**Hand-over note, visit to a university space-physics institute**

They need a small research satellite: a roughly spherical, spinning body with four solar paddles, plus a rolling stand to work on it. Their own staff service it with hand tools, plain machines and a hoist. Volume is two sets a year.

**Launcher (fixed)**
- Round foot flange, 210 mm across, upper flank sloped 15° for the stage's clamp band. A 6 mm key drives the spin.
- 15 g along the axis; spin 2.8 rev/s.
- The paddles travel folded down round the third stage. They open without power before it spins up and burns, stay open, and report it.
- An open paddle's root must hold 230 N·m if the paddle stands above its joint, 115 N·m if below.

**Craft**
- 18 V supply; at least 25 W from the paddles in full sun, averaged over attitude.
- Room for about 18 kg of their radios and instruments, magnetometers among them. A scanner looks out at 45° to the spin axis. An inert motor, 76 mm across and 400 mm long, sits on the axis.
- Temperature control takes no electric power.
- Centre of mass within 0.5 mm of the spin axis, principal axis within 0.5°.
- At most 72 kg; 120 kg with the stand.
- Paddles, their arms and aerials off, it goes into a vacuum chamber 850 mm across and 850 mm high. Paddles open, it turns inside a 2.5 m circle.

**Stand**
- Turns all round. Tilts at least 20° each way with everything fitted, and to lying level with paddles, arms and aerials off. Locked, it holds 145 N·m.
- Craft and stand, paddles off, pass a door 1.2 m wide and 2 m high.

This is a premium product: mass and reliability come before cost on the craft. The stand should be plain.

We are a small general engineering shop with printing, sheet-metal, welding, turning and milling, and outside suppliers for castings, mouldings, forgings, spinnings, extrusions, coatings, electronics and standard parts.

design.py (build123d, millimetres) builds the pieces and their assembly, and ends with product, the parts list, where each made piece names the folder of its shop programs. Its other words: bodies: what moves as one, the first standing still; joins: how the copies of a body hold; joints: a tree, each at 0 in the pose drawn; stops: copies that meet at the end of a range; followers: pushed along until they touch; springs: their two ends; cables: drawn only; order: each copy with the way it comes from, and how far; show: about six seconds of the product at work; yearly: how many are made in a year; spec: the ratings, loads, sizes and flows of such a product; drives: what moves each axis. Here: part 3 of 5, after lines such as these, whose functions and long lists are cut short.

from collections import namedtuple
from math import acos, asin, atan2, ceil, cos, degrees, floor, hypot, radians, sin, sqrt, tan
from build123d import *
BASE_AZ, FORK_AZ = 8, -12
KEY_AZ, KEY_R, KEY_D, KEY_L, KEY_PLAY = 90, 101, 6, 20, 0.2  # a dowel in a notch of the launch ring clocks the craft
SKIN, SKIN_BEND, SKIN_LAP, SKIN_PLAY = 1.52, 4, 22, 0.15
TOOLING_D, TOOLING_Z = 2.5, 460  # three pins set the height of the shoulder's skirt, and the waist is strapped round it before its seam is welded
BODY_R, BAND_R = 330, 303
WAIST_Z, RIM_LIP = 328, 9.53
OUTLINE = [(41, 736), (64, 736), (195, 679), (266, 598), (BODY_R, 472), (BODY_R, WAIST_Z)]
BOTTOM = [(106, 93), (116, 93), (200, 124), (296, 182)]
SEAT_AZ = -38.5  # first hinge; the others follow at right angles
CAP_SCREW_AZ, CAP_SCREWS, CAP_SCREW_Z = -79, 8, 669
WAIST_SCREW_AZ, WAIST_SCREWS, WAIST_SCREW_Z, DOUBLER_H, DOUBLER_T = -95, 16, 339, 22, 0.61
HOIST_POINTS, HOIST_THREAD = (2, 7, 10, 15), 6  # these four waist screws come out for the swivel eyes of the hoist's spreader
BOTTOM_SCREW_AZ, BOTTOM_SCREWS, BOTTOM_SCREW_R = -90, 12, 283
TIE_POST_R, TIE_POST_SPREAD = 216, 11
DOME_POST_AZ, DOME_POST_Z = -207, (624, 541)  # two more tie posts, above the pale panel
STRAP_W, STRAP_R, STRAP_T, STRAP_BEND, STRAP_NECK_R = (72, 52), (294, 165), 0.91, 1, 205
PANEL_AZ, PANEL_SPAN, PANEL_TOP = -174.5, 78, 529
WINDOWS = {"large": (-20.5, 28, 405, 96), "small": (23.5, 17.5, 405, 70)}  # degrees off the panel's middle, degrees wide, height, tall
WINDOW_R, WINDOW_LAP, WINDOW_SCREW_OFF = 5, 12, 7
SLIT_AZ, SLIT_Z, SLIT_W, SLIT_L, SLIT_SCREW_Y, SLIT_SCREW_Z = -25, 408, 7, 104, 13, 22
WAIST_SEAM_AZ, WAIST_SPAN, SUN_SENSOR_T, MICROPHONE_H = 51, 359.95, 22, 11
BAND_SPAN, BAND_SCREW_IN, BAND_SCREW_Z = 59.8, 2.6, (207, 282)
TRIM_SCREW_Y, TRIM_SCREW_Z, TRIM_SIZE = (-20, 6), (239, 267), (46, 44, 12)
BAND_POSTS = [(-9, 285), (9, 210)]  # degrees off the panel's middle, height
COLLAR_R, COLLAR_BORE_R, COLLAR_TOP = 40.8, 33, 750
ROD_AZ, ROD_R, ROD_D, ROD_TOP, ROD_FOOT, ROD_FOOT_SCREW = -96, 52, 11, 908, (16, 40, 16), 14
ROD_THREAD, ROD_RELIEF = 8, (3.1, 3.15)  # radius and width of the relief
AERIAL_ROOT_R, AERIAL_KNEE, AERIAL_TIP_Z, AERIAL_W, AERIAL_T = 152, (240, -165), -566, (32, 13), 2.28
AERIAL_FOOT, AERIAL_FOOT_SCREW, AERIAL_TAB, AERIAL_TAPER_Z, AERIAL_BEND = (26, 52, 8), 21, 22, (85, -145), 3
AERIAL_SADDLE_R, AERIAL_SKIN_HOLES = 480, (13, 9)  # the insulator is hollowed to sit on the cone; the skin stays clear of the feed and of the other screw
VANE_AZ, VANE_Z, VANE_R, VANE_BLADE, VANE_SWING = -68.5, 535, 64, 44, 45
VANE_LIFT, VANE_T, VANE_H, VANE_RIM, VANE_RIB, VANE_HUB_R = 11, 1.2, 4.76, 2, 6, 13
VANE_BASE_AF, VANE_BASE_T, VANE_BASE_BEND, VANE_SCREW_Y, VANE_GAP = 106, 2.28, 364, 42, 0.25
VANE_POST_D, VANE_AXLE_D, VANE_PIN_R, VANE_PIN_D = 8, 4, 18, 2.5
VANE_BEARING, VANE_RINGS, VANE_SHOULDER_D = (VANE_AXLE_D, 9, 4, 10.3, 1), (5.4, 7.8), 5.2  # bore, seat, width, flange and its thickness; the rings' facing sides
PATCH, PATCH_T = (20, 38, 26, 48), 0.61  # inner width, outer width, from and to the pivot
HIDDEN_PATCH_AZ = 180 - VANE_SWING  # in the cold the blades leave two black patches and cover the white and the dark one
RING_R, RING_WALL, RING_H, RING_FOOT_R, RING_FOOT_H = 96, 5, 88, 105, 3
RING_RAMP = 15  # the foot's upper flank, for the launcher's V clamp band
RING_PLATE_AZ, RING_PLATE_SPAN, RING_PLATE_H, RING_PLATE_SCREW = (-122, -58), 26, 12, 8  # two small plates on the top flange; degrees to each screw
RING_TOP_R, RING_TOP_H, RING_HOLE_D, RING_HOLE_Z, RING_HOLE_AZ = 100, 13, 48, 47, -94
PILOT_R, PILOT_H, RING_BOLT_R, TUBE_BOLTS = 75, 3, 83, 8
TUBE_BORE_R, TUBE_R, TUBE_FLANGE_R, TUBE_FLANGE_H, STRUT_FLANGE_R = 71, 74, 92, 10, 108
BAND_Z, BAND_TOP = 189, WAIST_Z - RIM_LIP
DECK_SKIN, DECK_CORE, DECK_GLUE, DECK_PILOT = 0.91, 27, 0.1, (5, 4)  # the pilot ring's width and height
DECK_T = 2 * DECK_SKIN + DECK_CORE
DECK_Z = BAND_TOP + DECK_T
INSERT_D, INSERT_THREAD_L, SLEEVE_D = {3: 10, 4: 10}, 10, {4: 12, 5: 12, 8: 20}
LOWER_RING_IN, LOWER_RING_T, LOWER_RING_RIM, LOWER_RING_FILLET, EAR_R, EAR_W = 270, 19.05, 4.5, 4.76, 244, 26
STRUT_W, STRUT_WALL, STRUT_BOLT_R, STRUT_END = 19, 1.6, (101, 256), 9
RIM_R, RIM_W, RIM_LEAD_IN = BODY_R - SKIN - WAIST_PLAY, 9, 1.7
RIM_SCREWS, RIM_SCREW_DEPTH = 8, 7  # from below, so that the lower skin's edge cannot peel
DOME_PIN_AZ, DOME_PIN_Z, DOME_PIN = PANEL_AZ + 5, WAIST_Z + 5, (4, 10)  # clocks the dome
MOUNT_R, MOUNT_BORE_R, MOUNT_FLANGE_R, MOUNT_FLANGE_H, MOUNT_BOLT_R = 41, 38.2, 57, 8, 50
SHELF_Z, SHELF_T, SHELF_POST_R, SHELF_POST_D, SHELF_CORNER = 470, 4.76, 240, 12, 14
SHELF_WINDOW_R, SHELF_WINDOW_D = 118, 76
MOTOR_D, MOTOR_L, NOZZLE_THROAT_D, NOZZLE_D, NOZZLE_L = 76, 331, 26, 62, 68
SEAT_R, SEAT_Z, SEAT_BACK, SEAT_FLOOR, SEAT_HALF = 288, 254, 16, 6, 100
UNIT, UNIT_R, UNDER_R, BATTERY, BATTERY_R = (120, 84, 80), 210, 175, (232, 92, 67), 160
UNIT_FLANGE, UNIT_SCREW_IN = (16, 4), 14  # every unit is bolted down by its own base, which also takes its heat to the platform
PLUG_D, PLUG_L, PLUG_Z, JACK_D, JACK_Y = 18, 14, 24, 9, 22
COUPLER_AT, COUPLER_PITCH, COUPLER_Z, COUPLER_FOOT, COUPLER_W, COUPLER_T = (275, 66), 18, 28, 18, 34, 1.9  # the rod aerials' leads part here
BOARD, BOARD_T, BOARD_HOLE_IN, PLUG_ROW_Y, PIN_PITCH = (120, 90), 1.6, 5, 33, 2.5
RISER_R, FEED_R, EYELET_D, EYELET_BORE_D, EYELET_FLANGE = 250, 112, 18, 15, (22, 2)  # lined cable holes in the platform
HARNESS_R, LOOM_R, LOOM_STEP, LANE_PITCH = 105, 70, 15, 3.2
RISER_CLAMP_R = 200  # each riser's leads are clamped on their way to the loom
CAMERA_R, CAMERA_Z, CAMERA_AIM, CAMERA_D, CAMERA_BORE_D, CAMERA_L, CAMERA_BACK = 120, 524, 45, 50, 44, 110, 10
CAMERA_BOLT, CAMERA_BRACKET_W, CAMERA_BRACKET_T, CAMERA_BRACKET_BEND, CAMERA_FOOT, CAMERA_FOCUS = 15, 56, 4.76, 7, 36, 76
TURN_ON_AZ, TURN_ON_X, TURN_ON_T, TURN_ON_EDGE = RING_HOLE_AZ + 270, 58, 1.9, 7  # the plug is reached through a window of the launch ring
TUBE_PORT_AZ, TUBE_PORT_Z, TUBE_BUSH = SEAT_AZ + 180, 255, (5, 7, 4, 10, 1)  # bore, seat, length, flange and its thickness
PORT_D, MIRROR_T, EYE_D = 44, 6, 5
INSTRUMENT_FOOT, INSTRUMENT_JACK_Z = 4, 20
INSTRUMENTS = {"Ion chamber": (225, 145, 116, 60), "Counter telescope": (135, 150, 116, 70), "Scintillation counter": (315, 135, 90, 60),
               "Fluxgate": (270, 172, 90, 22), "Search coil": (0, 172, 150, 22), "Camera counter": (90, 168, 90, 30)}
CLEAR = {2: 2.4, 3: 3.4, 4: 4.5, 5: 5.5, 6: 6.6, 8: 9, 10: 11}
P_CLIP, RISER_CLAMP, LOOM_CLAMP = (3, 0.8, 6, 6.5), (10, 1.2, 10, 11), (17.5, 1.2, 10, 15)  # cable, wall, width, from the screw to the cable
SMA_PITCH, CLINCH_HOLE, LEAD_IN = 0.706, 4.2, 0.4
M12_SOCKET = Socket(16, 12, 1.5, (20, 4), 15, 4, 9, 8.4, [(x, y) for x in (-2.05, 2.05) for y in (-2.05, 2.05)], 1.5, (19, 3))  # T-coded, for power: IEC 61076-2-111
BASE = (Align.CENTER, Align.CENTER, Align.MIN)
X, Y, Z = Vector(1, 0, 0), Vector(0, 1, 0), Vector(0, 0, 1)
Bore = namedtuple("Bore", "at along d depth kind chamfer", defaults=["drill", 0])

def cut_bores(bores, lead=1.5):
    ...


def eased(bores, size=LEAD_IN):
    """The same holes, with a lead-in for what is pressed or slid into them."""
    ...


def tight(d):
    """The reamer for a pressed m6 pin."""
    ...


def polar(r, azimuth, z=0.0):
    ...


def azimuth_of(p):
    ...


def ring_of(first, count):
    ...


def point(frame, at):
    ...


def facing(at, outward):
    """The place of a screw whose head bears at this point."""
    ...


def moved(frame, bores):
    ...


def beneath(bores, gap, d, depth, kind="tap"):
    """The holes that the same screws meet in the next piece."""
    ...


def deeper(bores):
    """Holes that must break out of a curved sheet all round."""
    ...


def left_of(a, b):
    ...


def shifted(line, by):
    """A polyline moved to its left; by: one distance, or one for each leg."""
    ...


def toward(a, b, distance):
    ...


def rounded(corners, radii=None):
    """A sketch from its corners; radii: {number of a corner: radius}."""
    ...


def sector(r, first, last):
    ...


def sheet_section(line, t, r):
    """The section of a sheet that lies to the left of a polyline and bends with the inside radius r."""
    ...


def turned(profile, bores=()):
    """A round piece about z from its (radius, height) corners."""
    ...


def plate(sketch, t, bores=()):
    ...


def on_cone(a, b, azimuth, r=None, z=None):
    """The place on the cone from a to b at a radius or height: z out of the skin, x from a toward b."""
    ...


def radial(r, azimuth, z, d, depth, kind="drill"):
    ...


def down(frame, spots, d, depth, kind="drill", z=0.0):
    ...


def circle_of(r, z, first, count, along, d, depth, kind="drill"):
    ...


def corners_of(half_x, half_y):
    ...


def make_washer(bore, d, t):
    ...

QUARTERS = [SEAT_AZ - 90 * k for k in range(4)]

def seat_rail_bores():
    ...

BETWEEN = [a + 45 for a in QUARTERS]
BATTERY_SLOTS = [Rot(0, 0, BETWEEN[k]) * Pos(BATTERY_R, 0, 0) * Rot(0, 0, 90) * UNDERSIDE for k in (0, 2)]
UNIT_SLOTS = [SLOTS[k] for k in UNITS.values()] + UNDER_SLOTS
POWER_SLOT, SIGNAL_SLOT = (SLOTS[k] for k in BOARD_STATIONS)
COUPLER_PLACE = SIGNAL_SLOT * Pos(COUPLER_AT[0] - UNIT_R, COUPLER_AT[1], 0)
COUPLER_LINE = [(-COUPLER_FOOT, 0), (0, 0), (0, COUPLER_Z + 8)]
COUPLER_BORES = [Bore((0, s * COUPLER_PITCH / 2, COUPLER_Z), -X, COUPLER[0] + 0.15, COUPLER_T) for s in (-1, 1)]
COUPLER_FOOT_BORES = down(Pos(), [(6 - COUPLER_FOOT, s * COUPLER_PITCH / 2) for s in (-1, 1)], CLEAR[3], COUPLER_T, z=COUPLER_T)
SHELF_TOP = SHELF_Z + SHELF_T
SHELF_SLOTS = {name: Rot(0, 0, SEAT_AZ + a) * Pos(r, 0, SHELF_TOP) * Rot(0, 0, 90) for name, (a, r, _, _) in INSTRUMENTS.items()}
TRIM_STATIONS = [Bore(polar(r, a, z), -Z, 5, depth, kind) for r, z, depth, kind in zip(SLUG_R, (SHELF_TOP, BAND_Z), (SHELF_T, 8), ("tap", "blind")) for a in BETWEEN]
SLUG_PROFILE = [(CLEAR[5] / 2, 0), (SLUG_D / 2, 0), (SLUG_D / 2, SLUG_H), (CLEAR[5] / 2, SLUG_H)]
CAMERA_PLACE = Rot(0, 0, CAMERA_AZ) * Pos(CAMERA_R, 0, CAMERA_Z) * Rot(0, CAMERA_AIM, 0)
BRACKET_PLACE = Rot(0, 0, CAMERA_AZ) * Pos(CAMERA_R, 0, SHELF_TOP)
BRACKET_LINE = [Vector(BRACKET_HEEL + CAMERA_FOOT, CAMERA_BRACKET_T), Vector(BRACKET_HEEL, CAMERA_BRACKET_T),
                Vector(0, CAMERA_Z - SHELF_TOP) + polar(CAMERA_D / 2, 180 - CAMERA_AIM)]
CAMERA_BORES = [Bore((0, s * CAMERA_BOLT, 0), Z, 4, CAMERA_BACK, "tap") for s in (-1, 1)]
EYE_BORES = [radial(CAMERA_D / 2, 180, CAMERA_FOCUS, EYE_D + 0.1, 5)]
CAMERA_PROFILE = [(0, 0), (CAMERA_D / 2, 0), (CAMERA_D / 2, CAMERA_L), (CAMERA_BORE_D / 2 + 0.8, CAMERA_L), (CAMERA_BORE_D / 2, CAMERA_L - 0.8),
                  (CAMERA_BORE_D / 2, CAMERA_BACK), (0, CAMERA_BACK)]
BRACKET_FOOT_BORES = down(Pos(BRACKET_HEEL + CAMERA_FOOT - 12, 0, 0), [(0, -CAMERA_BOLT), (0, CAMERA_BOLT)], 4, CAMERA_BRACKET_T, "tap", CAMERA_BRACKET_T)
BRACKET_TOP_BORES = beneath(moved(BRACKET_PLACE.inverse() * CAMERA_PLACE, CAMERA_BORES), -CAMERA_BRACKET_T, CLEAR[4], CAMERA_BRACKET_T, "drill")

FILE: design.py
BOARD_BORES = down(Pos(), corners_of(BOARD[0] / 2 - BOARD_HOLE_IN, BOARD[1] / 2 - BOARD_HOLE_IN), 3.2, BOARD_T, z=BOARD_T)


def unit_bores(size):
    wide, t = UNIT_FLANGE
    return down(Pos(), corners_of(size[0] / 2 - UNIT_SCREW_IN, size[1] / 2 + wide - 6), CLEAR[4], t, z=t)


def instrument_bores(name):
    return down(Pos(), [(s * (INSTRUMENTS[name][2] / 2 - 6), 0) for s in (-1, 1)], CLEAR[4], INSTRUMENT_FOOT, z=INSTRUMENT_FOOT)


def add_base(size):
    wide, t = UNIT_FLANGE
    Box(size[0], size[1] + 2 * wide, t, align=BASE)
    cut_bores(unit_bores(size))


def add_plug(at, outward, d=PLUG_D):
    with Locations(facing(at, outward)):
        Cylinder(d / 2, PLUG_L, align=BASE)
        with Locations((0, d / 2, 0)):
            Box(3, 3, PLUG_L, align=BASE)  # its key


def make_potted_unit():
    with BuildPart() as unit:
        Box(*UNIT, align=BASE)
        fillet(unit.edges().group_by(Axis.Z)[-1], 3)
        add_base(UNIT)
        add_plug((-UNIT[0] / 2, 0, PLUG_Z), -X)
        add_plug((-UNIT[0] / 2, JACK_Y, PLUG_Z), -X, JACK_D)  # aerial or data
    return unit.part


def make_battery():
    """Two layers of seven F cells, potted in a block, with their ends standing out of it."""
    length, width, high = BATTERY
    with BuildPart() as battery:
        Box(length, width - 8, high - 12, align=(Align.CENTER, Align.CENTER, Align.MIN))
        with BuildSketch(Plane.XZ):
            with Locations((0, high / 2)):
                RectangleRounded(length, high, 4)
        extrude(amount=width / 2 - 4, both=True)
        with Locations(Pos(0, 0, high / 2) * Rot(90, 0, 0)):
            with GridLocations(length / 7 - 0.4, high / 2 - 1, 7, 2):
                Cylinder(high / 4 - 2, width)
        add_base(BATTERY)
        add_plug((length / 2, 0, PLUG_Z), X)
    return battery.part


def make_trim_slug():
    return turned(SLUG_PROFILE)


def make_coupler_bracket():
    with BuildPart() as bracket:
        extrude(Plane.XZ * sheet_section(COUPLER_LINE, COUPLER_T, COUPLER_T), COUPLER_W / 2, both=True)
        cut_bores(COUPLER_BORES + COUPLER_FOOT_BORES)
    return bracket.part


def make_power_board():
    return plate(rounded([(x * BOARD[0] / 2, y * BOARD[1] / 2) for x, y in ((-1, -1), (1, -1), (1, 1), (-1, 1))]), BOARD_T, BOARD_BORES)


def make_signal_board():
    return make_power_board()


def make_instrument(name):
    _, _, length, width = INSTRUMENTS[name]
    with BuildPart() as unit:
        Box(length, width, INSTRUMENT_FOOT, align=BASE)
        with Locations((0, 0, INSTRUMENT_FOOT)):
            Box(length - 26, width, 30, align=BASE)  # its amplifier
        with Locations((0, 0, INSTRUMENT_FOOT + 30)):
            if name == "Ion chamber":
                with Locations((0, 0, 40)):
                    Sphere(45)
            elif name == "Scintillation counter":
                Cylinder(26, 100, align=BASE)
            elif name == "Counter telescope":
                with Locations((0, 0, 22)):
                    Cylinder(28, length - 30, rotation=(0, 90, 0))
            elif name == "Fluxgate":  # it reads the field along the spin axis
                Cylinder(width / 2 - 1, length - 30, align=BASE)
            elif name == "Search coil":  # and this one the field across it
                with Locations((0, 0, 6)):
                    Cylinder(width / 2 - 1, length - 30, rotation=(0, 90, 0))
        add_plug((0, width / 2, INSTRUMENT_JACK_Z), Y, JACK_D)
        cut_bores(instrument_bores(name))
    return unit.part


def make_camera_tube():
    return turned(CAMERA_PROFILE, CAMERA_BORES + EYE_BORES)


def make_camera_mirror():
    with BuildPart() as mirror_glass:
        Cylinder(CAMERA_BORE_D / 2 - 1, MIRROR_T, align=BASE)
        curvature = 2 * (CAMERA_FOCUS - CAMERA_BACK - MIRROR_T + 1)
        with Locations((0, 0, MIRROR_T - 1.4 + curvature)):
            Sphere(curvature, rotation=(90, 0, 0), mode=Mode.SUBTRACT)
    return mirror_glass.part


def make_camera_eye():
    """A phototransistor on a stalk, at the mirror's focus."""
    return turned([(0, -CAMERA_D / 2 - 3), (EYE_D / 2, -CAMERA_D / 2 - 3), (EYE_D / 2, 0), (EYE_D / 2 + 1.5, 0), (EYE_D / 2 + 1.5, 5), (0, 5)])


def make_camera_bracket():
    with BuildPart() as bracket:
        extrude(Plane.XZ * sheet_section(BRACKET_LINE, CAMERA_BRACKET_T, CAMERA_BRACKET_BEND), CAMERA_BRACKET_W / 2, both=True)
        cut_bores(BRACKET_FOOT_BORES + BRACKET_TOP_BORES)
    return bracket.part


def make_rocket_motor():
    r, top = MOTOR_D / 2, MOTOR_L + NOZZLE_L
    return turned([(0, 0), (r - 6, 0), (r, 6), (r, MOTOR_L - 24), (NOZZLE_THROAT_D / 2 + 3, MOTOR_L), (NOZZLE_D / 2 + 1, top), (NOZZLE_D / 2 - 1, top),
                   (NOZZLE_THROAT_D / 2, MOTOR_L), (0, MOTOR_L)], [Bore((0, 0, 0), Z, 8, 16)])


# ================================================================ frame
RING_ROOT_H = RING_FOOT_H + (RING_FOOT_R - RING_R) * tan(radians(RING_RAMP))
RING_PROFILE = [(RING_R - RING_WALL, 0), (RING_FOOT_R - 0.8, 0), (RING_FOOT_R, 0.8), (RING_FOOT_R, RING_FOOT_H), (RING_R, RING_ROOT_H), (RING_R, RING_H - RING_TOP_H),
                (RING_TOP_R, RING_H - RING_TOP_H), (RING_TOP_R, RING_H), (PILOT_R + 0.6, RING_H), (PILOT_R, RING_H - 0.6), (PILOT_R, RING_H - RING_TOP_H), (RING_R - RING_WALL, RING_H - RING_TOP_H)]
RING_PLATES = [Rot(0, 0, a) * Pos(0, 0, RING_H - RING_TOP_H / 2) for a in RING_PLATE_AZ]
RING_PLATE_BORES = [radial(RING_TOP_R + SKIN, s * RING_PLATE_SCREW, 0, CLEAR[3], SKIN + 0.3) for s in (-1, 1)]
RING_PLATE_TAPS = [b for place in RING_PLATES for b in moved(place, beneath(RING_PLATE_BORES, SKIN, 3, 6, "blind"))]
RING_BOLTS = circle_of(RING_BOLT_R, RING_H - RING_TOP_H, SEAT_AZ + 22.5, TUBE_BOLTS, Z, CLEAR[5], RING_TOP_H)
RING_WINDOWS = [radial(RING_R, a, RING_HOLE_Z, RING_HOLE_D, 12, "flat") for a in ring_of(RING_HOLE_AZ, 4)]
TUBE_GAPS = [(RING_H + TUBE_FLANGE_H, BAND_Z - TUBE_FLANGE_H), (BAND_Z, BAND_TOP - TUBE_FLANGE_H)]
SPIGOT = PILOT_R - 0.04
TUBE_PROFILE = [(TUBE_BORE_R, RING_H - PILOT_H), (SPIGOT - 0.5, RING_H - PILOT_H), (SPIGOT, RING_H - PILOT_H + 0.5), (SPIGOT, RING_H), (TUBE_FLANGE_R, RING_H),
                (TUBE_FLANGE_R, TUBE_GAPS[0][0]), (TUBE_R, TUBE_GAPS[0][0]), (TUBE_R, TUBE_GAPS[0][1]), (STRUT_FLANGE_R, TUBE_GAPS[0][1]), (STRUT_FLANGE_R, BAND_Z),
                (TUBE_R, BAND_Z), (TUBE_R, TUBE_GAPS[1][1]), (TUBE_FLANGE_R, TUBE_GAPS[1][1]), (TUBE_FLANGE_R, BAND_TOP - 0.5), (TUBE_FLANGE_R - 0.5, BAND_TOP),
                (TUBE_BORE_R, BAND_TOP)]
PILOT_BORE_R = TUBE_FLANGE_R + 0.05
PILOT_PROFILE = [(PILOT_BORE_R + 0.6, 0), (TUBE_FLANGE_R + DECK_PILOT[0], 0), (TUBE_FLANGE_R + DECK_PILOT[0], DECK_PILOT[1]), (PILOT_BORE_R, DECK_PILOT[1]), (PILOT_BORE_R, 0.6)]
DECK_BOLTS = circle_of(RING_BOLT_R, DECK_Z, SEAT_AZ + 22.5, TUBE_BOLTS, -Z, CLEAR[5], DECK_T)
UNDER_TURN_ON = [abs((azimuth_of(b.at) - TURN_ON_AZ + 180) % 360 - 180) < 360 / TUBE_BOLTS for b in RING_BOLTS]
TURN_ON_BOLTS = moved(Rot(0, 0, -TURN_ON_AZ), beneath([b for b, under in zip(RING_BOLTS, UNDER_TURN_ON) if under], -TURN_ON_T, CLEAR[5], TURN_ON_T, "drill"))
TURN_ON_BORE = Bore((TURN_ON_X + TURN_ON_T, 0, RING_HOLE_Z), -X, M12_SOCKET.panel + 0.2, TURN_ON_T)
TURN_ON_LINE = [(RING_BOLT_R + TURN_ON_EDGE, RING_H - RING_TOP_H), (TURN_ON_X, RING_H - RING_TOP_H), (TURN_ON_X, RING_HOLE_Z - M12_SOCKET.panel / 2 - TURN_ON_EDGE)]
TURN_ON_SIDES = (TURN_ON_BOLTS[0].at.Y - TURN_ON_EDGE, TURN_ON_BOLTS[1].at.Y + TURN_ON_EDGE)
TUBE_PORT = [radial(TUBE_R, TUBE_PORT_AZ, TUBE_PORT_Z, TUBE_BUSH[1] + 0.1, 5)]
TUBE_BUSH_PROFILE = [(TUBE_BUSH[0] / 2, -TUBE_BUSH[2]), (TUBE_BUSH[1] / 2, -TUBE_BUSH[2]), (TUBE_BUSH[1] / 2, 0), (TUBE_BUSH[3] / 2, 0), (TUBE_BUSH[3] / 2, TUBE_BUSH[4]), (TUBE_BUSH[0] / 2, TUBE_BUSH[4])]
TUBE_BORES = [*TUBE_PORT, *beneath(RING_BOLTS, RING_TOP_H, 5, TUBE_FLANGE_H), *beneath(DECK_BOLTS, DECK_T, 5, TUBE_FLANGE_H),
              *circle_of(STRUT_BOLT_R[0], BAND_Z, SEAT_AZ, 4, -Z, 5, TUBE_FLANGE_H, "tap")]
STRUT_SCREWS = down(Pos(), [(r, 0) for r in STRUT_BOLT_R], CLEAR[5], STRUT_WALL, z=STRUT_WALL)
STRUT_BORES = down(Pos(), [(r, 0) for r in STRUT_BOLT_R], 10, STRUT_WALL + 1, z=STRUT_W) + STRUT_SCREWS
SEAT_PLACES = [Rot(0, 0, a) * Pos(SEAT_R, 0, SEAT_Z) for a in QUARTERS]
SEAT_TOP_SCREWS = [b for place in SEAT_PLACES for b in beneath(moved(place, seat_rail_bores()[:2]), -DECK_T, CLEAR[4], DECK_T, "drill")]
SEAT_BOTTOM_SCREWS = [b for place in SEAT_PLACES for b in beneath(moved(place, seat_rail_bores()[2:]), -7, CLEAR[4], 7, "drill")]
BOTTOM_SCREW_BORES = [b for a in ring_of(BOTTOM_SCREW_AZ, BOTTOM_SCREWS) for b in down(on_cone(*BOTTOM[2:], a, BOTTOM_SCREW_R), [(0, 0)], CLEAR[4], SKIN)]
LOWER_RING_BORES = [*beneath(SEAT_BOTTOM_SCREWS, 7 - LOWER_RING_T, 8, LOWER_RING_T - 7, "flat"), *SEAT_BOTTOM_SCREWS,
                    *circle_of(STRUT_BOLT_R[1], BAND_Z - LOWER_RING_T, SEAT_AZ, 4, Z, 5, LOWER_RING_T, "tap"), *TRIM_STATIONS[4:]]
LOWER_RING_SKIN_BORES = beneath(BOTTOM_SCREW_BORES, SKIN, 4, 17)
WAIST_THREADS = [HOIST_THREAD if k in HOIST_POINTS else 4 for k in range(WAIST_SCREWS)]
WAIST_BORES = [radial(BODY_R, a, WAIST_SCREW_Z, d + 1, SKIN + 0.5) for a, d in zip(ring_of(WAIST_SCREW_AZ, WAIST_SCREWS), WAIST_THREADS)]
DOME_PIN_BORES = eased([radial(RIM_R, DOME_PIN_AZ, DOME_PIN_Z, tight(DOME_PIN[0]), RIM_W + 1, "ream")])
CORE_Z, CORE_TOP = BAND_TOP + DECK_SKIN, DECK_Z - DECK_SKIN
RIM_PROFILE = [(RIM_R - RIM_W, CORE_Z), (BODY_R, CORE_Z), (BODY_R, WAIST_Z), (RIM_R, WAIST_Z), (RIM_R, CORE_TOP - RIM_LEAD_IN), (RIM_R - RIM_LEAD_IN, CORE_TOP), (RIM_R - RIM_W, CORE_TOP)]
RIM_SCREW_BORES = circle_of(RIM_R - RIM_W / 2, BAND_TOP, SEAT_AZ, RIM_SCREWS, Z, CLEAR[3], DECK_SKIN)
RIM_BORES = [*DOME_PIN_BORES, *beneath(RIM_SCREW_BORES, DECK_SKIN, 3, RIM_SCREW_DEPTH, "blind"), *[beneath([b], BODY_R - RIM_R, d, RIM_W + 1)[0] for b, d in zip(WAIST_BORES, WAIST_THREADS)]]
MOUNT_H = SHELF_Z - DECK_Z
MOUNT_PROFILE = [(MOUNT_BORE_R, 0), (MOUNT_FLANGE_R, 0), (MOUNT_FLANGE_R, MOUNT_FLANGE_H), (MOUNT_R, MOUNT_FLANGE_H), (MOUNT_R, MOUNT_H - MOUNT_FLANGE_H),
                 (MOUNT_FLANGE_R, MOUNT_H - MOUNT_FLANGE_H), (MOUNT_FLANGE_R, MOUNT_H), (MOUNT_BORE_R + 1, MOUNT_H), (MOUNT_BORE_R, MOUNT_H - 1)]
MOUNT_BORES = [b for z, along in ((0, Z), (MOUNT_H, -Z)) for b in circle_of(MOUNT_BOLT_R, z, BETWEEN[0], 4, along, 5, MOUNT_FLANGE_H, "tap")]
SHELF_POST_PROFILE = [(0, 0), (SHELF_POST_D / 2, 0), (SHELF_POST_D / 2, MOUNT_H), (0, MOUNT_H)]
SHELF_POST_BORES = [Bore((0, 0, 0), Z, 5, 14, "blind"), Bore((0, 0, MOUNT_H), -Z, 5, 14, "blind")]
UPWARD_BOLTS = [b for r in (MOUNT_BOLT_R, SHELF_POST_R) for b in circle_of(r, BAND_TOP, BETWEEN[0], 4, Z, CLEAR[5], DECK_T)]
SHELF_BOLTS = [b for r in (MOUNT_BOLT_R, SHELF_POST_R) for b in circle_of(r, SHELF_TOP, BETWEEN[0], 4, -Z, CLEAR[5], SHELF_T)]
UNIT_SCREWS = [b for slot in UNIT_SLOTS for b in moved(slot, unit_bores(UNIT))] + [b for slot in BATTERY_SLOTS for b in moved(slot, unit_bores(BATTERY))]
BOARD_FEET = [b for slot in (POWER_SLOT, SIGNAL_SLOT) for b in beneath(moved(slot, BOARD_BORES), BOARD_T, 3, INSERT_THREAD_L)]
INSTRUMENT_SCREWS = [b for name, slot in SHELF_SLOTS.items() for b in moved(slot, instrument_bores(name))]
BRACKET_SCREWS = [Bore(b.at - Z * (CAMERA_BRACKET_T + SHELF_T), Z, CLEAR[4], SHELF_T) for b in moved(BRACKET_PLACE, BRACKET_FOOT_BORES)]
EYELET_BORES = [b for r in (RISER_R, FEED_R) for b in circle_of(r, DECK_Z, SEAT_AZ, 4, -Z, EYELET_D, DECK_T)]
EYELET_L, EYELET_R = DECK_T + 1, EYELET_D / 2 - 0.05

EYELET_PROFILE = [(EYELET_BORE_D / 2, -EYELET_L), (EYELET_R - 0.5, -EYELET_L), (EYELET_R, 0.5 - EYELET_L), (EYELET_R, 0), (EYELET_FLANGE[0] / 2, 0),
                  (EYELET_FLANGE[0] / 2, EYELET_FLANGE[1]), (EYELET_BORE_D / 2 + 1, EYELET_FLANGE[1]), (EYELET_BORE_D / 2, EYELET_FLANGE[1] - 1)]
MOTOR_BOLT = Bore((0, 0, BAND_TOP), Z, CLEAR[8], DECK_T)
LOOM_CLAMPS = [Rot(0, 0, a) * Pos(LOOM_R + LOOM_CLAMP[3], 0, DECK_Z) * Rot(0, 0, 90) for a in BETWEEN]
RISER_CLAMPS = [Rot(0, 0, a) * Pos(RISER_CLAMP_R, -RISER_CLAMP[3], DECK_Z) for a in QUARTERS]
CLAMP_TAPS = [b for place in LOOM_CLAMPS + RISER_CLAMPS for b in down(place, [(0, 0)], 4, INSERT_THREAD_L, "tap")]
# By the screw's size: the holes that end in a tapped insert, and those that pass through a sleeve
DECK_TAPS = {3: BOARD_FEET + beneath(moved(COUPLER_PLACE, COUPLER_FOOT_BORES), COUPLER_T, 3, INSERT_THREAD_L),
             4: beneath(UNIT_SCREWS, UNIT_FLANGE[1], 4, INSERT_THREAD_L) + CLAMP_TAPS}
DECK_PASSES = {4: SEAT_TOP_SCREWS, 5: DECK_BOLTS + UPWARD_BOLTS, 8: [MOTOR_BOLT]}
SHELF_TAPS = beneath(INSTRUMENT_SCREWS, INSTRUMENT_FOOT, 4, SHELF_T) + TRIM_STATIONS[:4]


def ring_notch():
    """For the key of the stage, which drives the spin, and of the stand."""
    width = KEY_D + KEY_PLAY
    return Rot(0, 0, FORK_AZ + KEY_AZ) * Pos(KEY_R + width, 0) * SlotCenterToCenter(2 * width, width, mode=Mode.PRIVATE)


def make_launch_ring():
    notch = ring_notch()
    with BuildPart() as ring:
        add(turned(RING_PROFILE, RING_BOLTS + RING_WINDOWS + RING_PLATE_TAPS))
        extrude(notch, RING_ROOT_H, mode=Mode.SUBTRACT)
    return ring.part


def make_ring_plate():
    with BuildPart() as piece:
        add_rolled(RING_TOP_R + SKIN, RING_PLATE_SPAN, -RING_PLATE_H / 2, RING_PLATE_H / 2)
        cut_bores(RING_PLATE_BORES)
    return piece.part


def make_tube_bush():
    return turned(TUBE_BUSH_PROFILE)


def make_centre_tube():
    return turned(TUBE_PROFILE, TUBE_BORES)


def make_socket_plate():
    """It hangs under two of the ring's bolts."""
    with BuildPart() as piece:
        extrude(Plane.XZ.offset(-TURN_ON_SIDES[1]) * sheet_section(TURN_ON_LINE, TURN_ON_T, TURN_ON_T), TURN_ON_SIDES[1] - TURN_ON_SIDES[0], dir=-Y)
        Cylinder(TURN_ON_LINE[0][0], RING_H, align=BASE, mode=Mode.INTERSECT)
        cut_bores([*TURN_ON_BOLTS, TURN_ON_BORE])
    return piece.part


def make_strut():
    with BuildPart() as strut:
        with BuildSketch(Plane.YZ.offset(STRUT_BOLT_R[0] - STRUT_END)):
            with Locations((0, STRUT_W / 2)):
                Rectangle(STRUT_W, STRUT_W)
                Rectangle(STRUT_W - 2 * STRUT_WALL, STRUT_W - 2 * STRUT_WALL, mode=Mode.SUBTRACT)
        extrude(amount=STRUT_BOLT_R[1] - STRUT_BOLT_R[0] + 2 * STRUT_END)
        cut_bores(STRUT_BORES)
    return strut.part


def lower_ring_cone():
    """The two ends of the cone that the bottom shell lies on."""
    a, b = shifted(BOTTOM[2:], SKIN + SKIN_PLAY)
    return [a + (b - a) * ((z - a.Y) / (b.Y - a.Y)) for z in (BAND_Z - LOWER_RING_T, BAND_Z - LOWER_RING_RIM)]


def lower_ring_opening():
    with BuildSketch(mode=Mode.PRIVATE) as opening:
        Circle(LOWER_RING_IN)
        with PolarLocations(LOWER_RING_IN, 4, SEAT_AZ):
            RectangleRounded(2 * (LOWER_RING_IN - EAR_R), EAR_W, 8, mode=Mode.SUBTRACT)
        fillet(opening.vertices().filter_by(lambda v: hypot(v.X, v.Y) > LOWER_RING_IN - 0.01 and abs(v.Y) > 0.01), 8)
    return opening.sketch


def make_lower_ring():
    low, high = lower_ring_cone()
    with BuildPart() as ring:
        revolve(Plane.XZ * rounded([(0, low.Y), low, high, (BAND_R, high.Y), (BAND_R, BAND_Z), (0, BAND_Z)], {2: LOWER_RING_FILLET}), Axis.Z)
        extrude(Plane.XY.offset(BAND_Z) * lower_ring_opening(), -LOWER_RING_T, mode=Mode.SUBTRACT)
        cut_bores(LOWER_RING_BORES + LOWER_RING_SKIN_BORES)
    return ring.part


def make_rim_ring():
    return turned(RIM_PROFILE, RIM_BORES)


def deck_holes(bores, d, top, depth):
    return down(Pos(), [tuple(Vector(b.at))[:2] for b in bores], d, depth, z=top)


def deck_skin(r, z, along, more=()):
    """It is open where a screw enters this way, and where one or a lead passes through."""
    holes = [([b for b in bores if b.along.dot(along) > 0], CLEAR[size]) for size, bores in DECK_TAPS.items()]
    holes += [(bores, CLEAR[size]) for size, bores in DECK_PASSES.items()] + [(EYELET_BORES, EYELET_D)]
    with BuildPart() as skin:
        with Locations((0, 0, z)):
            Cylinder(r, DECK_SKIN, align=BASE)
        cut_bores([hole for bores, d in holes for hole in deck_holes(bores, d, z + DECK_SKIN, DECK_SKIN)] + list(more))
    return skin.part


def make_platform_lower_skin():
    return deck_skin(BODY_R, BAND_TOP, Z, RIM_SCREW_BORES)


def make_platform_upper_skin():
    return deck_skin(RIM_R - RIM_LEAD_IN, CORE_TOP, -Z)


def make_platform_core():
    holes = [(bores, sizes[size]) for table, sizes in ((DECK_TAPS, INSERT_D), (DECK_PASSES, SLEEVE_D)) for size, bores in table.items()] + [(EYELET_BORES, EYELET_D)]
    with BuildPart() as core:
        with Locations((0, 0, CORE_Z)):
            Cylinder(RIM_R - RIM_W - DECK_GLUE, DECK_CORE, align=BASE)
        cut_bores([hole for bores, d in holes for hole in deck_holes(bores, d + 2 * DECK_GLUE, CORE_TOP, DECK_CORE)])
    return core.part


def make_platform_pilot():
    return turned(PILOT_PROFILE)


def insert_profile(d, bore=0):
    """It hangs from z = 0, with a lead-in at each end."""
    r = d / 2
    return [(bore / 2, -DECK_CORE), (r - LEAD_IN, -DECK_CORE), (r, LEAD_IN - DECK_CORE), (r, -LEAD_IN), (r - LEAD_IN, 0), (bore / 2, 0)]


def insert_thread(size):
    return Bore((0, 0, 0), -Z, size, INSERT_THREAD_L, "blind")


def insert(size):
    return turned(insert_profile(INSERT_D[size]), [insert_thread(size)])


def sleeve(size):
    return turned(insert_profile(SLEEVE_D[size], CLEAR[size]))


def make_m3_insert():
    return insert(3)


def make_m4_insert():
    return insert(4)


def make_m4_sleeve():
    return sleeve(4)


def make_m5_sleeve():
    return sleeve(5)


def make_m8_sleeve():
    return sleeve(8)


def make_cable_eyelet():
    return turned(EYELET_PROFILE)


def make_motor_mount():
    return turned(MOUNT_PROFILE, MOUNT_BORES)


def make_shelf_post():
    return turned(SHELF_POST_PROFILE, SHELF_POST_BORES)


def shelf_sketch():
    with BuildSketch(mode=Mode.PRIVATE) as shelf:
        width = sqrt(2) * SHELF_POST_R + 2 * SHELF_CORNER
        RectangleRounded(width, width, SHELF_CORNER, rotation=SEAT_AZ)
        Circle(MOUNT_BORE_R + 1, mode=Mode.SUBTRACT)
        with PolarLocations(SHELF_WINDOW_R - 10, 4, SEAT_AZ):
            Circle(SHELF_WINDOW_D / 2, mode=Mode.SUBTRACT)
    return shelf.sketch


def make_shelf():
    return plate(Plane.XY.offset(SHELF_Z) * shelf_sketch(), SHELF_T, SHELF_BOLTS + SHELF_TAPS + BRACKET_SCREWS)


# ================================================================ shell
def band_line(k):
    """The inside of the k-th band from the top, with the skirt that lies within the next band."""
    inside = shifted(OUTLINE[k + 1:k + 4], [-SKIN, -2 * SKIN - (SKIN_PLAY, 0, SKIN_PLAY)[k]])
    skirt = toward(inside[1], inside[2], SKIN_LAP)
    if k == 0:
        return shifted(OUTLINE[:3], -SKIN)[:2] + [inside[1], skirt]
    return [inside[0], inside[1], skirt]


def waist_top():
    return OUTLINE[4][1] - 1


CAP_SCREW_BORES = [b for a in ring_of(CAP_SCREW_AZ, CAP_SCREWS) for b in down(on_cone(*OUTLINE[2:4], a, z=CAP_SCREW_Z), [(0, 0)], CLEAR[3], SKIN + 0.5)]
DOME_POST_BORES = [down(on_cone(*OUTLINE[k + 2:k + 4], DOME_POST_AZ, z=z), [(0, 0)], CLEAR[3], SKIN + 0.5)[0] for k, z in enumerate(DOME_POST_Z)]
ROD_PLACES = [Rot(0, 0, a) * Pos(ROD_R, 0, OUTLINE[0][1]) for a in ring_of(ROD_AZ, 2)]
ROD_FOOT_SCREWS = down(Pos(), [(0, -ROD_FOOT_SCREW), (0, ROD_FOOT_SCREW)], CLEAR[3], ROD_FOOT[2], z=ROD_FOOT[2])
ROD_FOOT_BORES = ROD_FOOT_SCREWS + [Bore((0, 0, ROD_FOOT[2]), -Z, ROD_THREAD, ROD_FOOT[2], "tap")]
ROD_L, ROD_STUD = ROD_TOP - OUTLINE[0][1] - ROD_FOOT[2], ROD_FOOT[2] + 6
ROD_PROFILE = [(0, -ROD_STUD), (ROD_THREAD / 2 - 0.7, -ROD_STUD), (ROD_THREAD / 2, 0.7 - ROD_STUD), (ROD_THREAD / 2, -ROD_RELIEF[1]), (ROD_RELIEF[0], -ROD_RELIEF[1]),
               (ROD_RELIEF[0], 0), (ROD_D / 2, 0), (ROD_D / 2, ROD_L), (0, ROD_L)]
ROD_FEED = Bore((0, 0, -ROD_STUD), Z, 3, 7, "blind")
CAP_NUT_BORES = beneath(CAP_SCREW_BORES, SKIN + SKIN_PLAY, CLINCH_HOLE, SKIN, "drill")
ROD_NUT_BORES = [b for place in ROD_PLACES for b in beneath(moved(place, ROD_FOOT_SCREWS), ROD_FOOT[2], CLINCH_HOLE, SKIN, "drill")]
CAP_BORES = [*deeper(CAP_NUT_BORES), *ROD_NUT_BORES, *[b for place in ROD_PLACES for b in down(place, [(0, 0)], ROD_THREAD + 4, SKIN)]]
COLLAR_Z = OUTLINE[0][1] - SKIN
COLLAR_PROFILE = [(COLLAR_BORE_R, -3), (COLLAR_R + 4, -3), (COLLAR_R + 4, 0), (COLLAR_R, 0), (COLLAR_R, COLLAR_TOP - COLLAR_Z), (COLLAR_BORE_R + 4, COLLAR_TOP - COLLAR_Z), (COLLAR_BORE_R, 6)]
VANE_PLACE = on_cone(*OUTLINE[3:5], VANE_AZ, z=VANE_Z)
VANE_SCREW_BORES = [Bore((0, VANE_BASE_BEND * sin(t), VANE_BASE_BEND * (cos(t) - 1)) + Vector(0, sin(t), cos(t)) * VANE_BASE_T, (0, -sin(t), -cos(t)), CLEAR[3], VANE_BASE_T + 0.2)
                    for t in (-VANE_SCREW_Y / VANE_BASE_BEND, VANE_SCREW_Y / VANE_BASE_BEND)]
VANE_NUT_BORES = beneath(moved(VANE_PLACE, VANE_SCREW_BORES), VANE_BASE_T + VANE_GAP, CLINCH_HOLE, SKIN, "drill")
VANE_PIVOT_BORES = [Bore((0, 0, VANE_BASE_T), -Z, VANE_AXLE_D, VANE_BASE_T + 0.2, "ream")]
VANE_TOP = VANE_LIFT + VANE_H
VANE_BEARING_Z = VANE_TOP + VANE_BEARING[4] - VANE_BEARING[2]
VANE_CLIP_Z = VANE_TOP + VANE_BEARING[4] + 0.05
VANE_AXLE_R, VANE_GROOVE = VANE_AXLE_D / 2 - 0.005, (1.6, VANE_CLIP_Z - 0.05, VANE_CLIP_Z + 0.65)  # for an E-clip DIN 6799 3.2
VANE_POST_PROFILE = [(0, 0), (VANE_AXLE_D / 2 - 0.1, 0), (VANE_AXLE_D / 2 + 0.02, 0.4), (VANE_AXLE_D / 2 + 0.02, VANE_BASE_T), (VANE_POST_D / 2, VANE_BASE_T),
                     (VANE_POST_D / 2, VANE_LIFT - 0.5), (VANE_SHOULDER_D / 2, VANE_LIFT - 0.5), (VANE_SHOULDER_D / 2, VANE_BEARING_Z), (VANE_AXLE_R, VANE_BEARING_Z),
                     (VANE_AXLE_R, VANE_GROOVE[1]), VANE_GROOVE[:2], VANE_GROOVE[::2], (VANE_AXLE_R, VANE_GROOVE[2]),
                     (VANE_AXLE_R, VANE_CLIP_Z + 1.9), (VANE_AXLE_R - 0.3, VANE_CLIP_Z + 2.2), (0, VANE_CLIP_Z + 2.2)]
VANE_BORES = [Bore((0, 0, VANE_H), -Z, VANE_BEARING[1] + 0.02, VANE_H, "ream", 0.3), Bore(polar(VANE_PIN_R, 45, VANE_H), -Z, tight(VANE_PIN_D), VANE_H, "ream")]
PORT_BORES = moved(CAMERA_PLACE, [Bore((0, 0, 168), -Z, PORT_D, 16, "flat")])
UPPER_CONE_BORES = CAP_SCREW_BORES + PORT_BORES + DOME_POST_BORES[:1]
SLIT_PLACE = Rot(0, 0, SLIT_AZ) * Pos(0, 0, SLIT_Z)
SLIT_SCREWS = [radial(BODY_R, degrees(y / BODY_R), z, CLEAR[3], SKIN + 0.5) for y, z in corners_of(SLIT_SCREW_Y, SLIT_SCREW_Z)]
PANEL_LINE = [Vector(BODY_R, WAIST_Z), Vector(OUTLINE[4]), toward(OUTLINE[4], OUTLINE[3], (PANEL_TOP - OUTLINE[4][1]) / left_of(*OUTLINE[3:5]).X)]
UNDER_PANEL = [abs((a - PANEL_AZ + 180) % 360 - 180) < PANEL_SPAN / 2 for a in ring_of(WAIST_SCREW_AZ, WAIST_SCREWS)]
WAIST_HEADS = [b._replace(at=b.at - b.along * (SKIN if under else DOUBLER_T)) for b, under in zip(WAIST_BORES, UNDER_PANEL)]
HOIST_SCREWS, PLAIN_SCREWS = ([b for k, b in enumerate(WAIST_HEADS) if (k in HOIST_POINTS) == hoist] for hoist in (True, False))
DOUBLER_SPAN, DOUBLER_BORES = 360 - PANEL_SPAN - 1, [b for b, under in zip(WAIST_HEADS, UNDER_PANEL) if not under]
TOOLING_BORES = [radial(BODY_R, a, TOOLING_Z, TOOLING_D, SKIN + 0.5) for a in ring_of(PANEL_AZ, 3)]
BAND_BORES = [radial(BAND_R, s * (BAND_SPAN / 2 - BAND_SCREW_IN), z, CLEAR[4], SKIN + 0.5) for s in (-1, 1) for z in BAND_SCREW_Z]
TRIM_SCREWS = [radial(BAND_R, degrees(y / BAND_R), z, CLEAR[3], SKIN + 0.5) for y in TRIM_SCREW_Y for z in TRIM_SCREW_Z]
TRIM_PLACE = Rot(0, 0, degrees(sum(TRIM_SCREW_Y) / 2 / BAND_R)) * Pos(BAND_R - SKIN, 0, sum(TRIM_SCREW_Z) / 2)
TRIM_BORES = beneath(moved(TRIM_PLACE.inverse(), TRIM_SCREWS), SKIN, 3, TRIM_SIZE[2] + 1)
BAND_POST_BORES = [radial(BAND_R, a, z, CLEAR[3], SKIN + 0.5) for a, z in BAND_POSTS]
TIE_POST_BORES = [b for a in QUARTERS for s in (-1, 1) for b in down(on_cone(*BOTTOM[2:], a + s * TIE_POST_SPREAD, TIE_POST_R), [(0, 0)], CLEAR[3], SKIN + 0.5)]
AERIAL_AZ = (QUARTERS[1], QUARTERS[3])
AERIAL_FOOT_PLACE = on_cone(*BOTTOM[1:3], 0, AERIAL_ROOT_R)
AERIAL_GAP = AERIAL_FOOT_SCREW**2 / (2 * AERIAL_ROOT_R) * sin(atan2(BOTTOM[2][1] - BOTTOM[1][1], BOTTOM[2][0] - BOTTOM[1][0]))  # the cone's fall to each screw
AERIAL_FOOT_SCREWS = down(Pos(), [(0, -AERIAL_FOOT_SCREW), (0, AERIAL_FOOT_SCREW)], CLEAR[3], AERIAL_FOOT[2] + 1, z=AERIAL_FOOT[2])
AERIAL_STUDS = down(Pos(), [(-3, -7), (-3, 7)], 4, AERIAL_FOOT[2] + 0.5, "tap", AERIAL_FOOT[2])
AERIAL_BORES = beneath(moved(AERIAL_FOOT_PLACE, AERIAL_STUDS), -AERIAL_T, CLEAR[4], AERIAL_T, "drill")
AERIAL_NUT_BORES = [b for a in AERIAL_AZ for b in moved(Rot(0, 0, a) * AERIAL_FOOT_PLACE, beneath(AERIAL_FOOT_SCREWS, AERIAL_FOOT[2] + AERIAL_GAP, CLINCH_HOLE, SKIN + 0.15, "drill"))]
AERIAL_FEED_HOLES = [beneath([b], AERIAL_FOOT[2], d, SKIN + 1, "drill")[0] for b, d in zip(AERIAL_STUDS, AERIAL_SKIN_HOLES)]
BOTTOM_BORES = [*BOTTOM_SCREW_BORES, *TIE_POST_BORES, *deeper(AERIAL_NUT_BORES),
                *[b for a in AERIAL_AZ for b in moved(Rot(0, 0, a) * AERIAL_FOOT_PLACE, AERIAL_FEED_HOLES)]]


def spun(line, bores):
    section = sheet_section(line, SKIN, SKIN_BEND)
    if line[0].Y > line[1].Y and line[0].X < line[1].X:  # a cone keeps the upright edge of the blank's centre hole
        section += rounded([line[0], line[0] + Y * SKIN, shifted([line[0] - X, *line[:2]], SKIN)[1], shifted(line, SKIN)[0]])
    with BuildPart() as shell:
        revolve(Plane.XZ * section, Axis.Z)
        cut_bores(bores)
    return shell.part


def make_top_cap():
    return spun(band_line(0), CAP_BORES)


def make_upper_cone():
    return spun(band_line(1), UPPER_CONE_BORES)


def shoulder_bores():
    """For a tie post, the vane's nuts and the tooling pins, and room in the skirt for the large impact plate's upper nuts."""
    nuts = moved(Rot(0, 0, PANEL_AZ + WINDOWS["large"][0]), window_screws("large")[3:6])
    return DOME_POST_BORES[1:] + deeper(VANE_NUT_BORES + beneath(nuts, 2 * SKIN + SKIN_PLAY, 10.5, SKIN, "drill") + beneath(TOOLING_BORES, SKIN + SKIN_PLAY, TOOLING_D, SKIN, "drill"))


def make_shoulder_cone():
    return spun(band_line(2), shoulder_bores())


def bottom_line():
    return shifted(BOTTOM, SKIN)[::-1]


def make_bottom_shell():
    return spun(bottom_line(), BOTTOM_BORES)


def add_rolled(r, span, low, high, t=SKIN, middle=0.0):
    """A rolled sheet, of outside radius r, that spans so many degrees about an azimuth."""
    start = Plane(Vector(0, 0, 0), x_dir=polar(1, middle - span / 2), z_dir=polar(1, middle - span / 2 - 90))
    revolve(start * rounded([(r - t, low), (r, low), (r, high), (r - t, high)]), Axis.Z, span)


def cut_window(r, azimuth, z, wide, tall, corner):
    with BuildSketch(Plane(polar(r + 4, azimuth, z), x_dir=polar(1, azimuth + 90), z_dir=polar(1, azimuth)), mode=Mode.PRIVATE) as window:
        RectangleRounded(wide, tall, corner)
    extrude(window.sketch, -30, mode=Mode.SUBTRACT)


def window_size(name, margin=0.0):
    _, span, _, tall = WINDOWS[name]
    return radians(span) * BODY_R + 2 * margin, tall + 2 * margin


def window_screws(name):
    """Three above, three below and one at each side, about the window's own middle."""
    half_w, half_h = (size / 2 for size in window_size(name, WINDOW_SCREW_OFF))
    spots = [(k * (half_w - 2 * WINDOW_SCREW_OFF), s * half_h) for s in (-1, 1) for k in (-1, 0, 1)] + [(-half_w, 0), (half_w, 0)]
    return [radial(BODY_R + SKIN, degrees(y / BODY_R), WINDOWS[name][2] + z, CLEAR[3], SKIN + 0.3) for y, z in spots]


def waist_windows():
    """Azimuth, height, width, tallness and corner radius of the openings behind the pale panel, of the sun sensor's slit, and of the notch for the dome's pin."""
    behind = [(PANEL_AZ + WINDOWS[name][0], WINDOWS[name][2], *window_size(name, WINDOW_LAP + 1.6), WINDOW_R) for name in WINDOWS]
    return behind + [(SLIT_AZ, SLIT_Z, SLIT_W, SLIT_L, SLIT_W / 2 - 0.5), (DOME_PIN_AZ, WAIST_Z, DOME_PIN[0] + 0.4, 2 * (DOME_PIN_Z - WAIST_Z + DOME_PIN[0]), 2)]


def make_waist():
    with BuildPart() as waist:
        add_rolled(BODY_R, WAIST_SPAN, WAIST_Z, waist_top(), middle=WAIST_SEAM_AZ + 180)
        for azimuth, z, wide, tall, corner in waist_windows():
            cut_window(BODY_R, azimuth, z, 2 * BODY_R * sin(wide / 2 / BODY_R), tall, corner)
        cut_bores(WAIST_BORES + TOOLING_BORES + moved(SLIT_PLACE, SLIT_SCREWS))
    return waist.part


def make_waist_doubler():
    with BuildPart() as doubler:
        add_rolled(BODY_R + DOUBLER_T, DOUBLER_SPAN, WAIST_Z, WAIST_Z + DOUBLER_H, DOUBLER_T, PANEL_AZ + 180)
        cut_bores(DOUBLER_BORES)
    return doubler.part


def panel_bores():
    skirt = [b for b, under in zip(WAIST_BORES, UNDER_PANEL) if under]
    return [*beneath(moved(Rot(0, 0, -PANEL_AZ), skirt), -SKIN, skirt[0].d, SKIN + 0.3, "drill"), *[b for name in WINDOWS for b in moved(Rot(0, 0, WINDOWS[name][0]), window_screws(name))]]


def panel_window(name):
    """Its corners, as seen along x."""
    off, span, z, tall = WINDOWS[name]
    left, right = (BODY_R * sin(radians(off + s * span / 2)) for s in (-1, 1))
    return [(left, z - tall / 2), (right, z - tall / 2), (right, z + tall / 2), (left, z + tall / 2)]


def make_sensor_panel():
    start = Plane(Vector(0, 0, 0), x_dir=polar(1, -PANEL_SPAN / 2), z_dir=polar(1, -PANEL_SPAN / 2 - 90))
    with BuildPart() as panel:
        revolve(start * sheet_section(PANEL_LINE[::-1], SKIN, SKIN_BEND), Axis.Z, PANEL_SPAN)
        split(bisect_by=Plane.XY.offset(PANEL_TOP), keep=Keep.BOTTOM)
        for name in WINDOWS:
            extrude(Plane.YZ * rounded(panel_window(name), dict.fromkeys(range(4), WINDOW_R)), 2 * BODY_R, mode=Mode.SUBTRACT)
        cut_bores(panel_bores())
    return panel.part


def impact_plate_bores(name):
    return beneath(window_screws(name), SKIN, CLINCH_HOLE, SKIN, "drill")


def impact_plate(name):
    wide, tall = window_size(name, WINDOW_LAP)
    with BuildPart() as piece:
        add_rolled(BODY_R, degrees(wide / BODY_R), WINDOWS[name][2] - tall / 2, WINDOWS[name][2] + tall / 2)
        fillet(piece.edges().filter_by(lambda e: e.length < 2 * SKIN), WINDOW_R)
        cut_bores(deeper(impact_plate_bores(name)))
    return piece.part


def make_large_impact_plate():
    return impact_plate("large")


def make_small_impact_plate():
    return impact_plate("small")


def make_microphone():
    return turned([(0, 0), (7, 0), (7, 2), (10, 3), (10, MICROPHONE_H), (0, MICROPHONE_H)])


def make_sun_sensor():
    with BuildPart() as sensor:
        add_rolled(BODY_R - SKIN, 7, -SLIT_L / 2 - 3, SLIT_L / 2 - 13, SUN_SENSOR_T)
        cut_bores(beneath(SLIT_SCREWS, SKIN, 3, 8))
    return sensor.part


def band_panel(bores):
    with BuildPart() as panel:
        add_rolled(BAND_R, BAND_SPAN, BAND_Z + 0.3, BAND_TOP - 0.3)
        cut_bores(bores)
    return panel.part


def make_bright_panel():
    return band_panel(BAND_BORES + TRIM_SCREWS + BAND_POST_BORES)


def make_dark_panel():
    return band_panel(BAND_BORES)


def make_balance_weight():
    wide, tall, thick = TRIM_SIZE
    with BuildPart() as weight:
        Box(thick, wide, tall, align=(Align.MAX, Align.CENTER, Align.CENTER))
        with Locations((SKIN - BAND_R, 0, 0)):
            Cylinder(BAND_R - SKIN, tall, mode=Mode.INTERSECT)
        cut_bores(TRIM_BORES)
    return weight.part


def make_collar():
    return turned(COLLAR_PROFILE)


def make_rod_foot():
    with BuildPart() as foot:
        Box(*ROD_FOOT, align=BASE)
        cut_bores(ROD_FOOT_BORES)
    return foot.part


def make_rod_aerial():
    return turned(ROD_PROFILE, [ROD_FEED])


def make_aerial_foot():
    along, across, high = AERIAL_FOOT
    with BuildPart() as foot:
        with BuildSketch(Plane.YZ):
            with Locations((0, high)):
                Rectangle(across, 2 * high, align=(Align.CENTER, Align.MAX))
            with Locations((0, -AERIAL_SADDLE_R)):
                Circle(AERIAL_SADDLE_R, mode=Mode.SUBTRACT)
        extrude(amount=along / 2, both=True)
        cut_bores(AERIAL_FOOT_SCREWS + AERIAL_STUDS)
    return foot.part


def aerial_line():
    """The face of the strip that lies on its insulator, then on to the knee and the tip."""
    tab = [point(AERIAL_FOOT_PLACE, (x, 0, AERIAL_FOOT[2])) for x in (-AERIAL_TAB / 2, AERIAL_TAB / 2 + 6)]
    return [Vector(p.X, p.Z) for p in tab] + [Vector(AERIAL_KNEE), Vector(AERIAL_KNEE[0], AERIAL_TIP_Z)]


def make_strip_aerial():
    line = aerial_line()
    wide, narrow = (w / 2 for w in AERIAL_W)
    taper = [(wide, line[1].Y + 10), (wide, AERIAL_TAPER_Z[0]), (narrow, AERIAL_TAPER_Z[1]), (narrow, AERIAL_TIP_Z - 1)]
    with BuildPart() as aerial:
        extrude(Plane.XZ * sheet_section(line[::-1], AERIAL_T, AERIAL_BEND), wide, both=True)
        extrude(Plane.YZ * rounded(taper + [(-y, z) for y, z in taper[::-1]]), BODY_R, mode=Mode.INTERSECT)
        cut_bores(AERIAL_BORES)
    return aerial.part


def strap_line():
    """It lies along both cones of the bottom shell."""
    knee = Vector(BOTTOM[2])
    outer, inner = (knee + (Vector(end) - knee) * ((r - knee.X) / (end[0] - knee.X)) for r, end in zip(STRAP_R, (BOTTOM[3], BOTTOM[1])))
    return [outer, knee, inner]


def make_strap():
    line = strap_line()
    outer, inner = (w / 2 for w in STRAP_W)
    plan = [(STRAP_R[0] + 2, outer), (STRAP_R[0], outer), (STRAP_NECK_R, inner), (STRAP_R[1] - 2, inner)]
    with BuildPart() as strap:
        extrude(Plane.XZ * sheet_section(line, STRAP_T, STRAP_BEND), outer, both=True)
        extrude(rounded(plan + [(x, -y) for x, y in plan[::-1]]), BAND_Z, mode=Mode.INTERSECT)
    return strap.part


# ================================================================ thermal vane: z out of the shoulder, x down its slope
def vane_base_sketch():
    with BuildSketch(mode=Mode.PRIVATE) as base:
        RegularPolygon(VANE_BASE_AF / 2, 8, major_radius=False, rotation=22.5)
        SlotArc(Edge.make_circle(VANE_PIN_R, start_angle=45, end_angle=45 + VANE_SWING), VANE_PIN_D + 0.5, mode=Mode.SUBTRACT)
    return base.sketch

def make_vane_base():
    with BuildPart() as base:
        with BuildSketch(Plane.YZ):
            with Locations((0, -VANE_BASE_BEND)):
                Circle(VANE_BASE_BEND + VANE_BASE_T)
                Circle(VANE_BASE_BEND, mode=Mode.SUBTRACT)
        extrude(amount=VANE_BASE_AF, both=True)
        extrude(vane_base_sketch(), 20, both=True, mode=Mode.INTERSECT)
        cut_bores(VANE_SCREW_BORES + VANE_PIVOT_BORES)
    return base.part


def patch_sketch(azimuth):
    narrow, wide, near, far = PATCH
    return Rot(0, 0, azimuth) * rounded([(near, -narrow / 2), (far, -wide / 2), (far, wide / 2), (near, narrow / 2)])


def patch(azimuth):
    with BuildPart() as piece:
        with BuildSketch(Plane.YZ):
            with Locations((0, -VANE_BASE_BEND)):
                Circle(VANE_BASE_BEND + VANE_BASE_T + PATCH_T)
                Circle(VANE_BASE_BEND + VANE_BASE_T, mode=Mode.SUBTRACT)
        extrude(amount=VANE_BASE_AF, both=True)
        extrude(patch_sketch(azimuth), 20, both=True, mode=Mode.INTERSECT)
    return piece.part


def make_light_patch():
    return patch(0)


def make_hidden_patch():
    return patch(HIDDEN_PATCH_AZ)


def vane_sketch():
    with BuildSketch(mode=Mode.PRIVATE) as vane:
        Circle(VANE_HUB_R)
        for middle in ring_of(45, 4):
            add(sector(VANE_R, middle - VANE_BLADE / 2, middle + VANE_BLADE / 2))
        fillet(vane.vertices().filter_by(lambda v: abs(hypot(v.X, v.Y) - VANE_HUB_R) < 0.01 and min(abs(v.X), abs(v.Y)) > 1), 3.3)
    return vane.sketch


def vane_ribs():
    """What stands above the blades: a cross of ribs, and a rim at the end of each."""
    with BuildSketch(mode=Mode.PRIVATE) as ribs:
        Circle(VANE_R + 10)
        Circle(VANE_R - VANE_RIM, mode=Mode.SUBTRACT)
        for turn in (45, 135):
            Rectangle(2 * VANE_R, VANE_RIB, rotation=turn)
        fillet(ribs.vertices().filter_by(lambda v: hypot(v.X, v.Y) < VANE_R and min(abs(v.X), abs(v.Y)) > 1 or hypot(v.X, v.Y) < VANE_RIB), 3.3)
    return ribs.sketch


def make_vane():
    with BuildPart() as vane:
        Cylinder(VANE_R + 1, VANE_T, align=BASE)
        extrude(vane_ribs(), VANE_H)
        extrude(vane_sketch(), VANE_H, mode=Mode.INTERSECT)
        cut_bores(VANE_BORES)
    return vane.part


def make_vane_post():
    return turned(VANE_POST_PROFILE)


def make_bearing_inner():
    return make_washer(VANE_BEARING[0], VANE_RINGS[0], VANE_BEARING[2])


def make_bearing_outer():
    """With its flange on top, and its balls and shields."""
    (_, seat, wide, flange_d, flange_t), inner, outer = VANE_BEARING, VANE_RINGS[0] / 2 + 0.05, VANE_RINGS[1] / 2
    return turned([(inner, 0.3), (outer, 0.3), (outer, 0), (seat / 2, 0), (seat / 2, wide - flange_t), (flange_d / 2, wide - flange_t), (flange_d / 2, wide),
                   (outer, wide), (outer, wide - 0.3), (inner, wide - 0.3)])


def make_vane_clip():
    """DIN 6799, for a groove of 3.2."""
    with BuildPart() as clip:
        Cylinder(3.6, 0.6, align=BASE)
        Hole(1.6)
        Box(4, 2.6, 2, align=(Align.MIN, Align.CENTER, Align.CENTER), mode=Mode.SUBTRACT)
    return clip.part
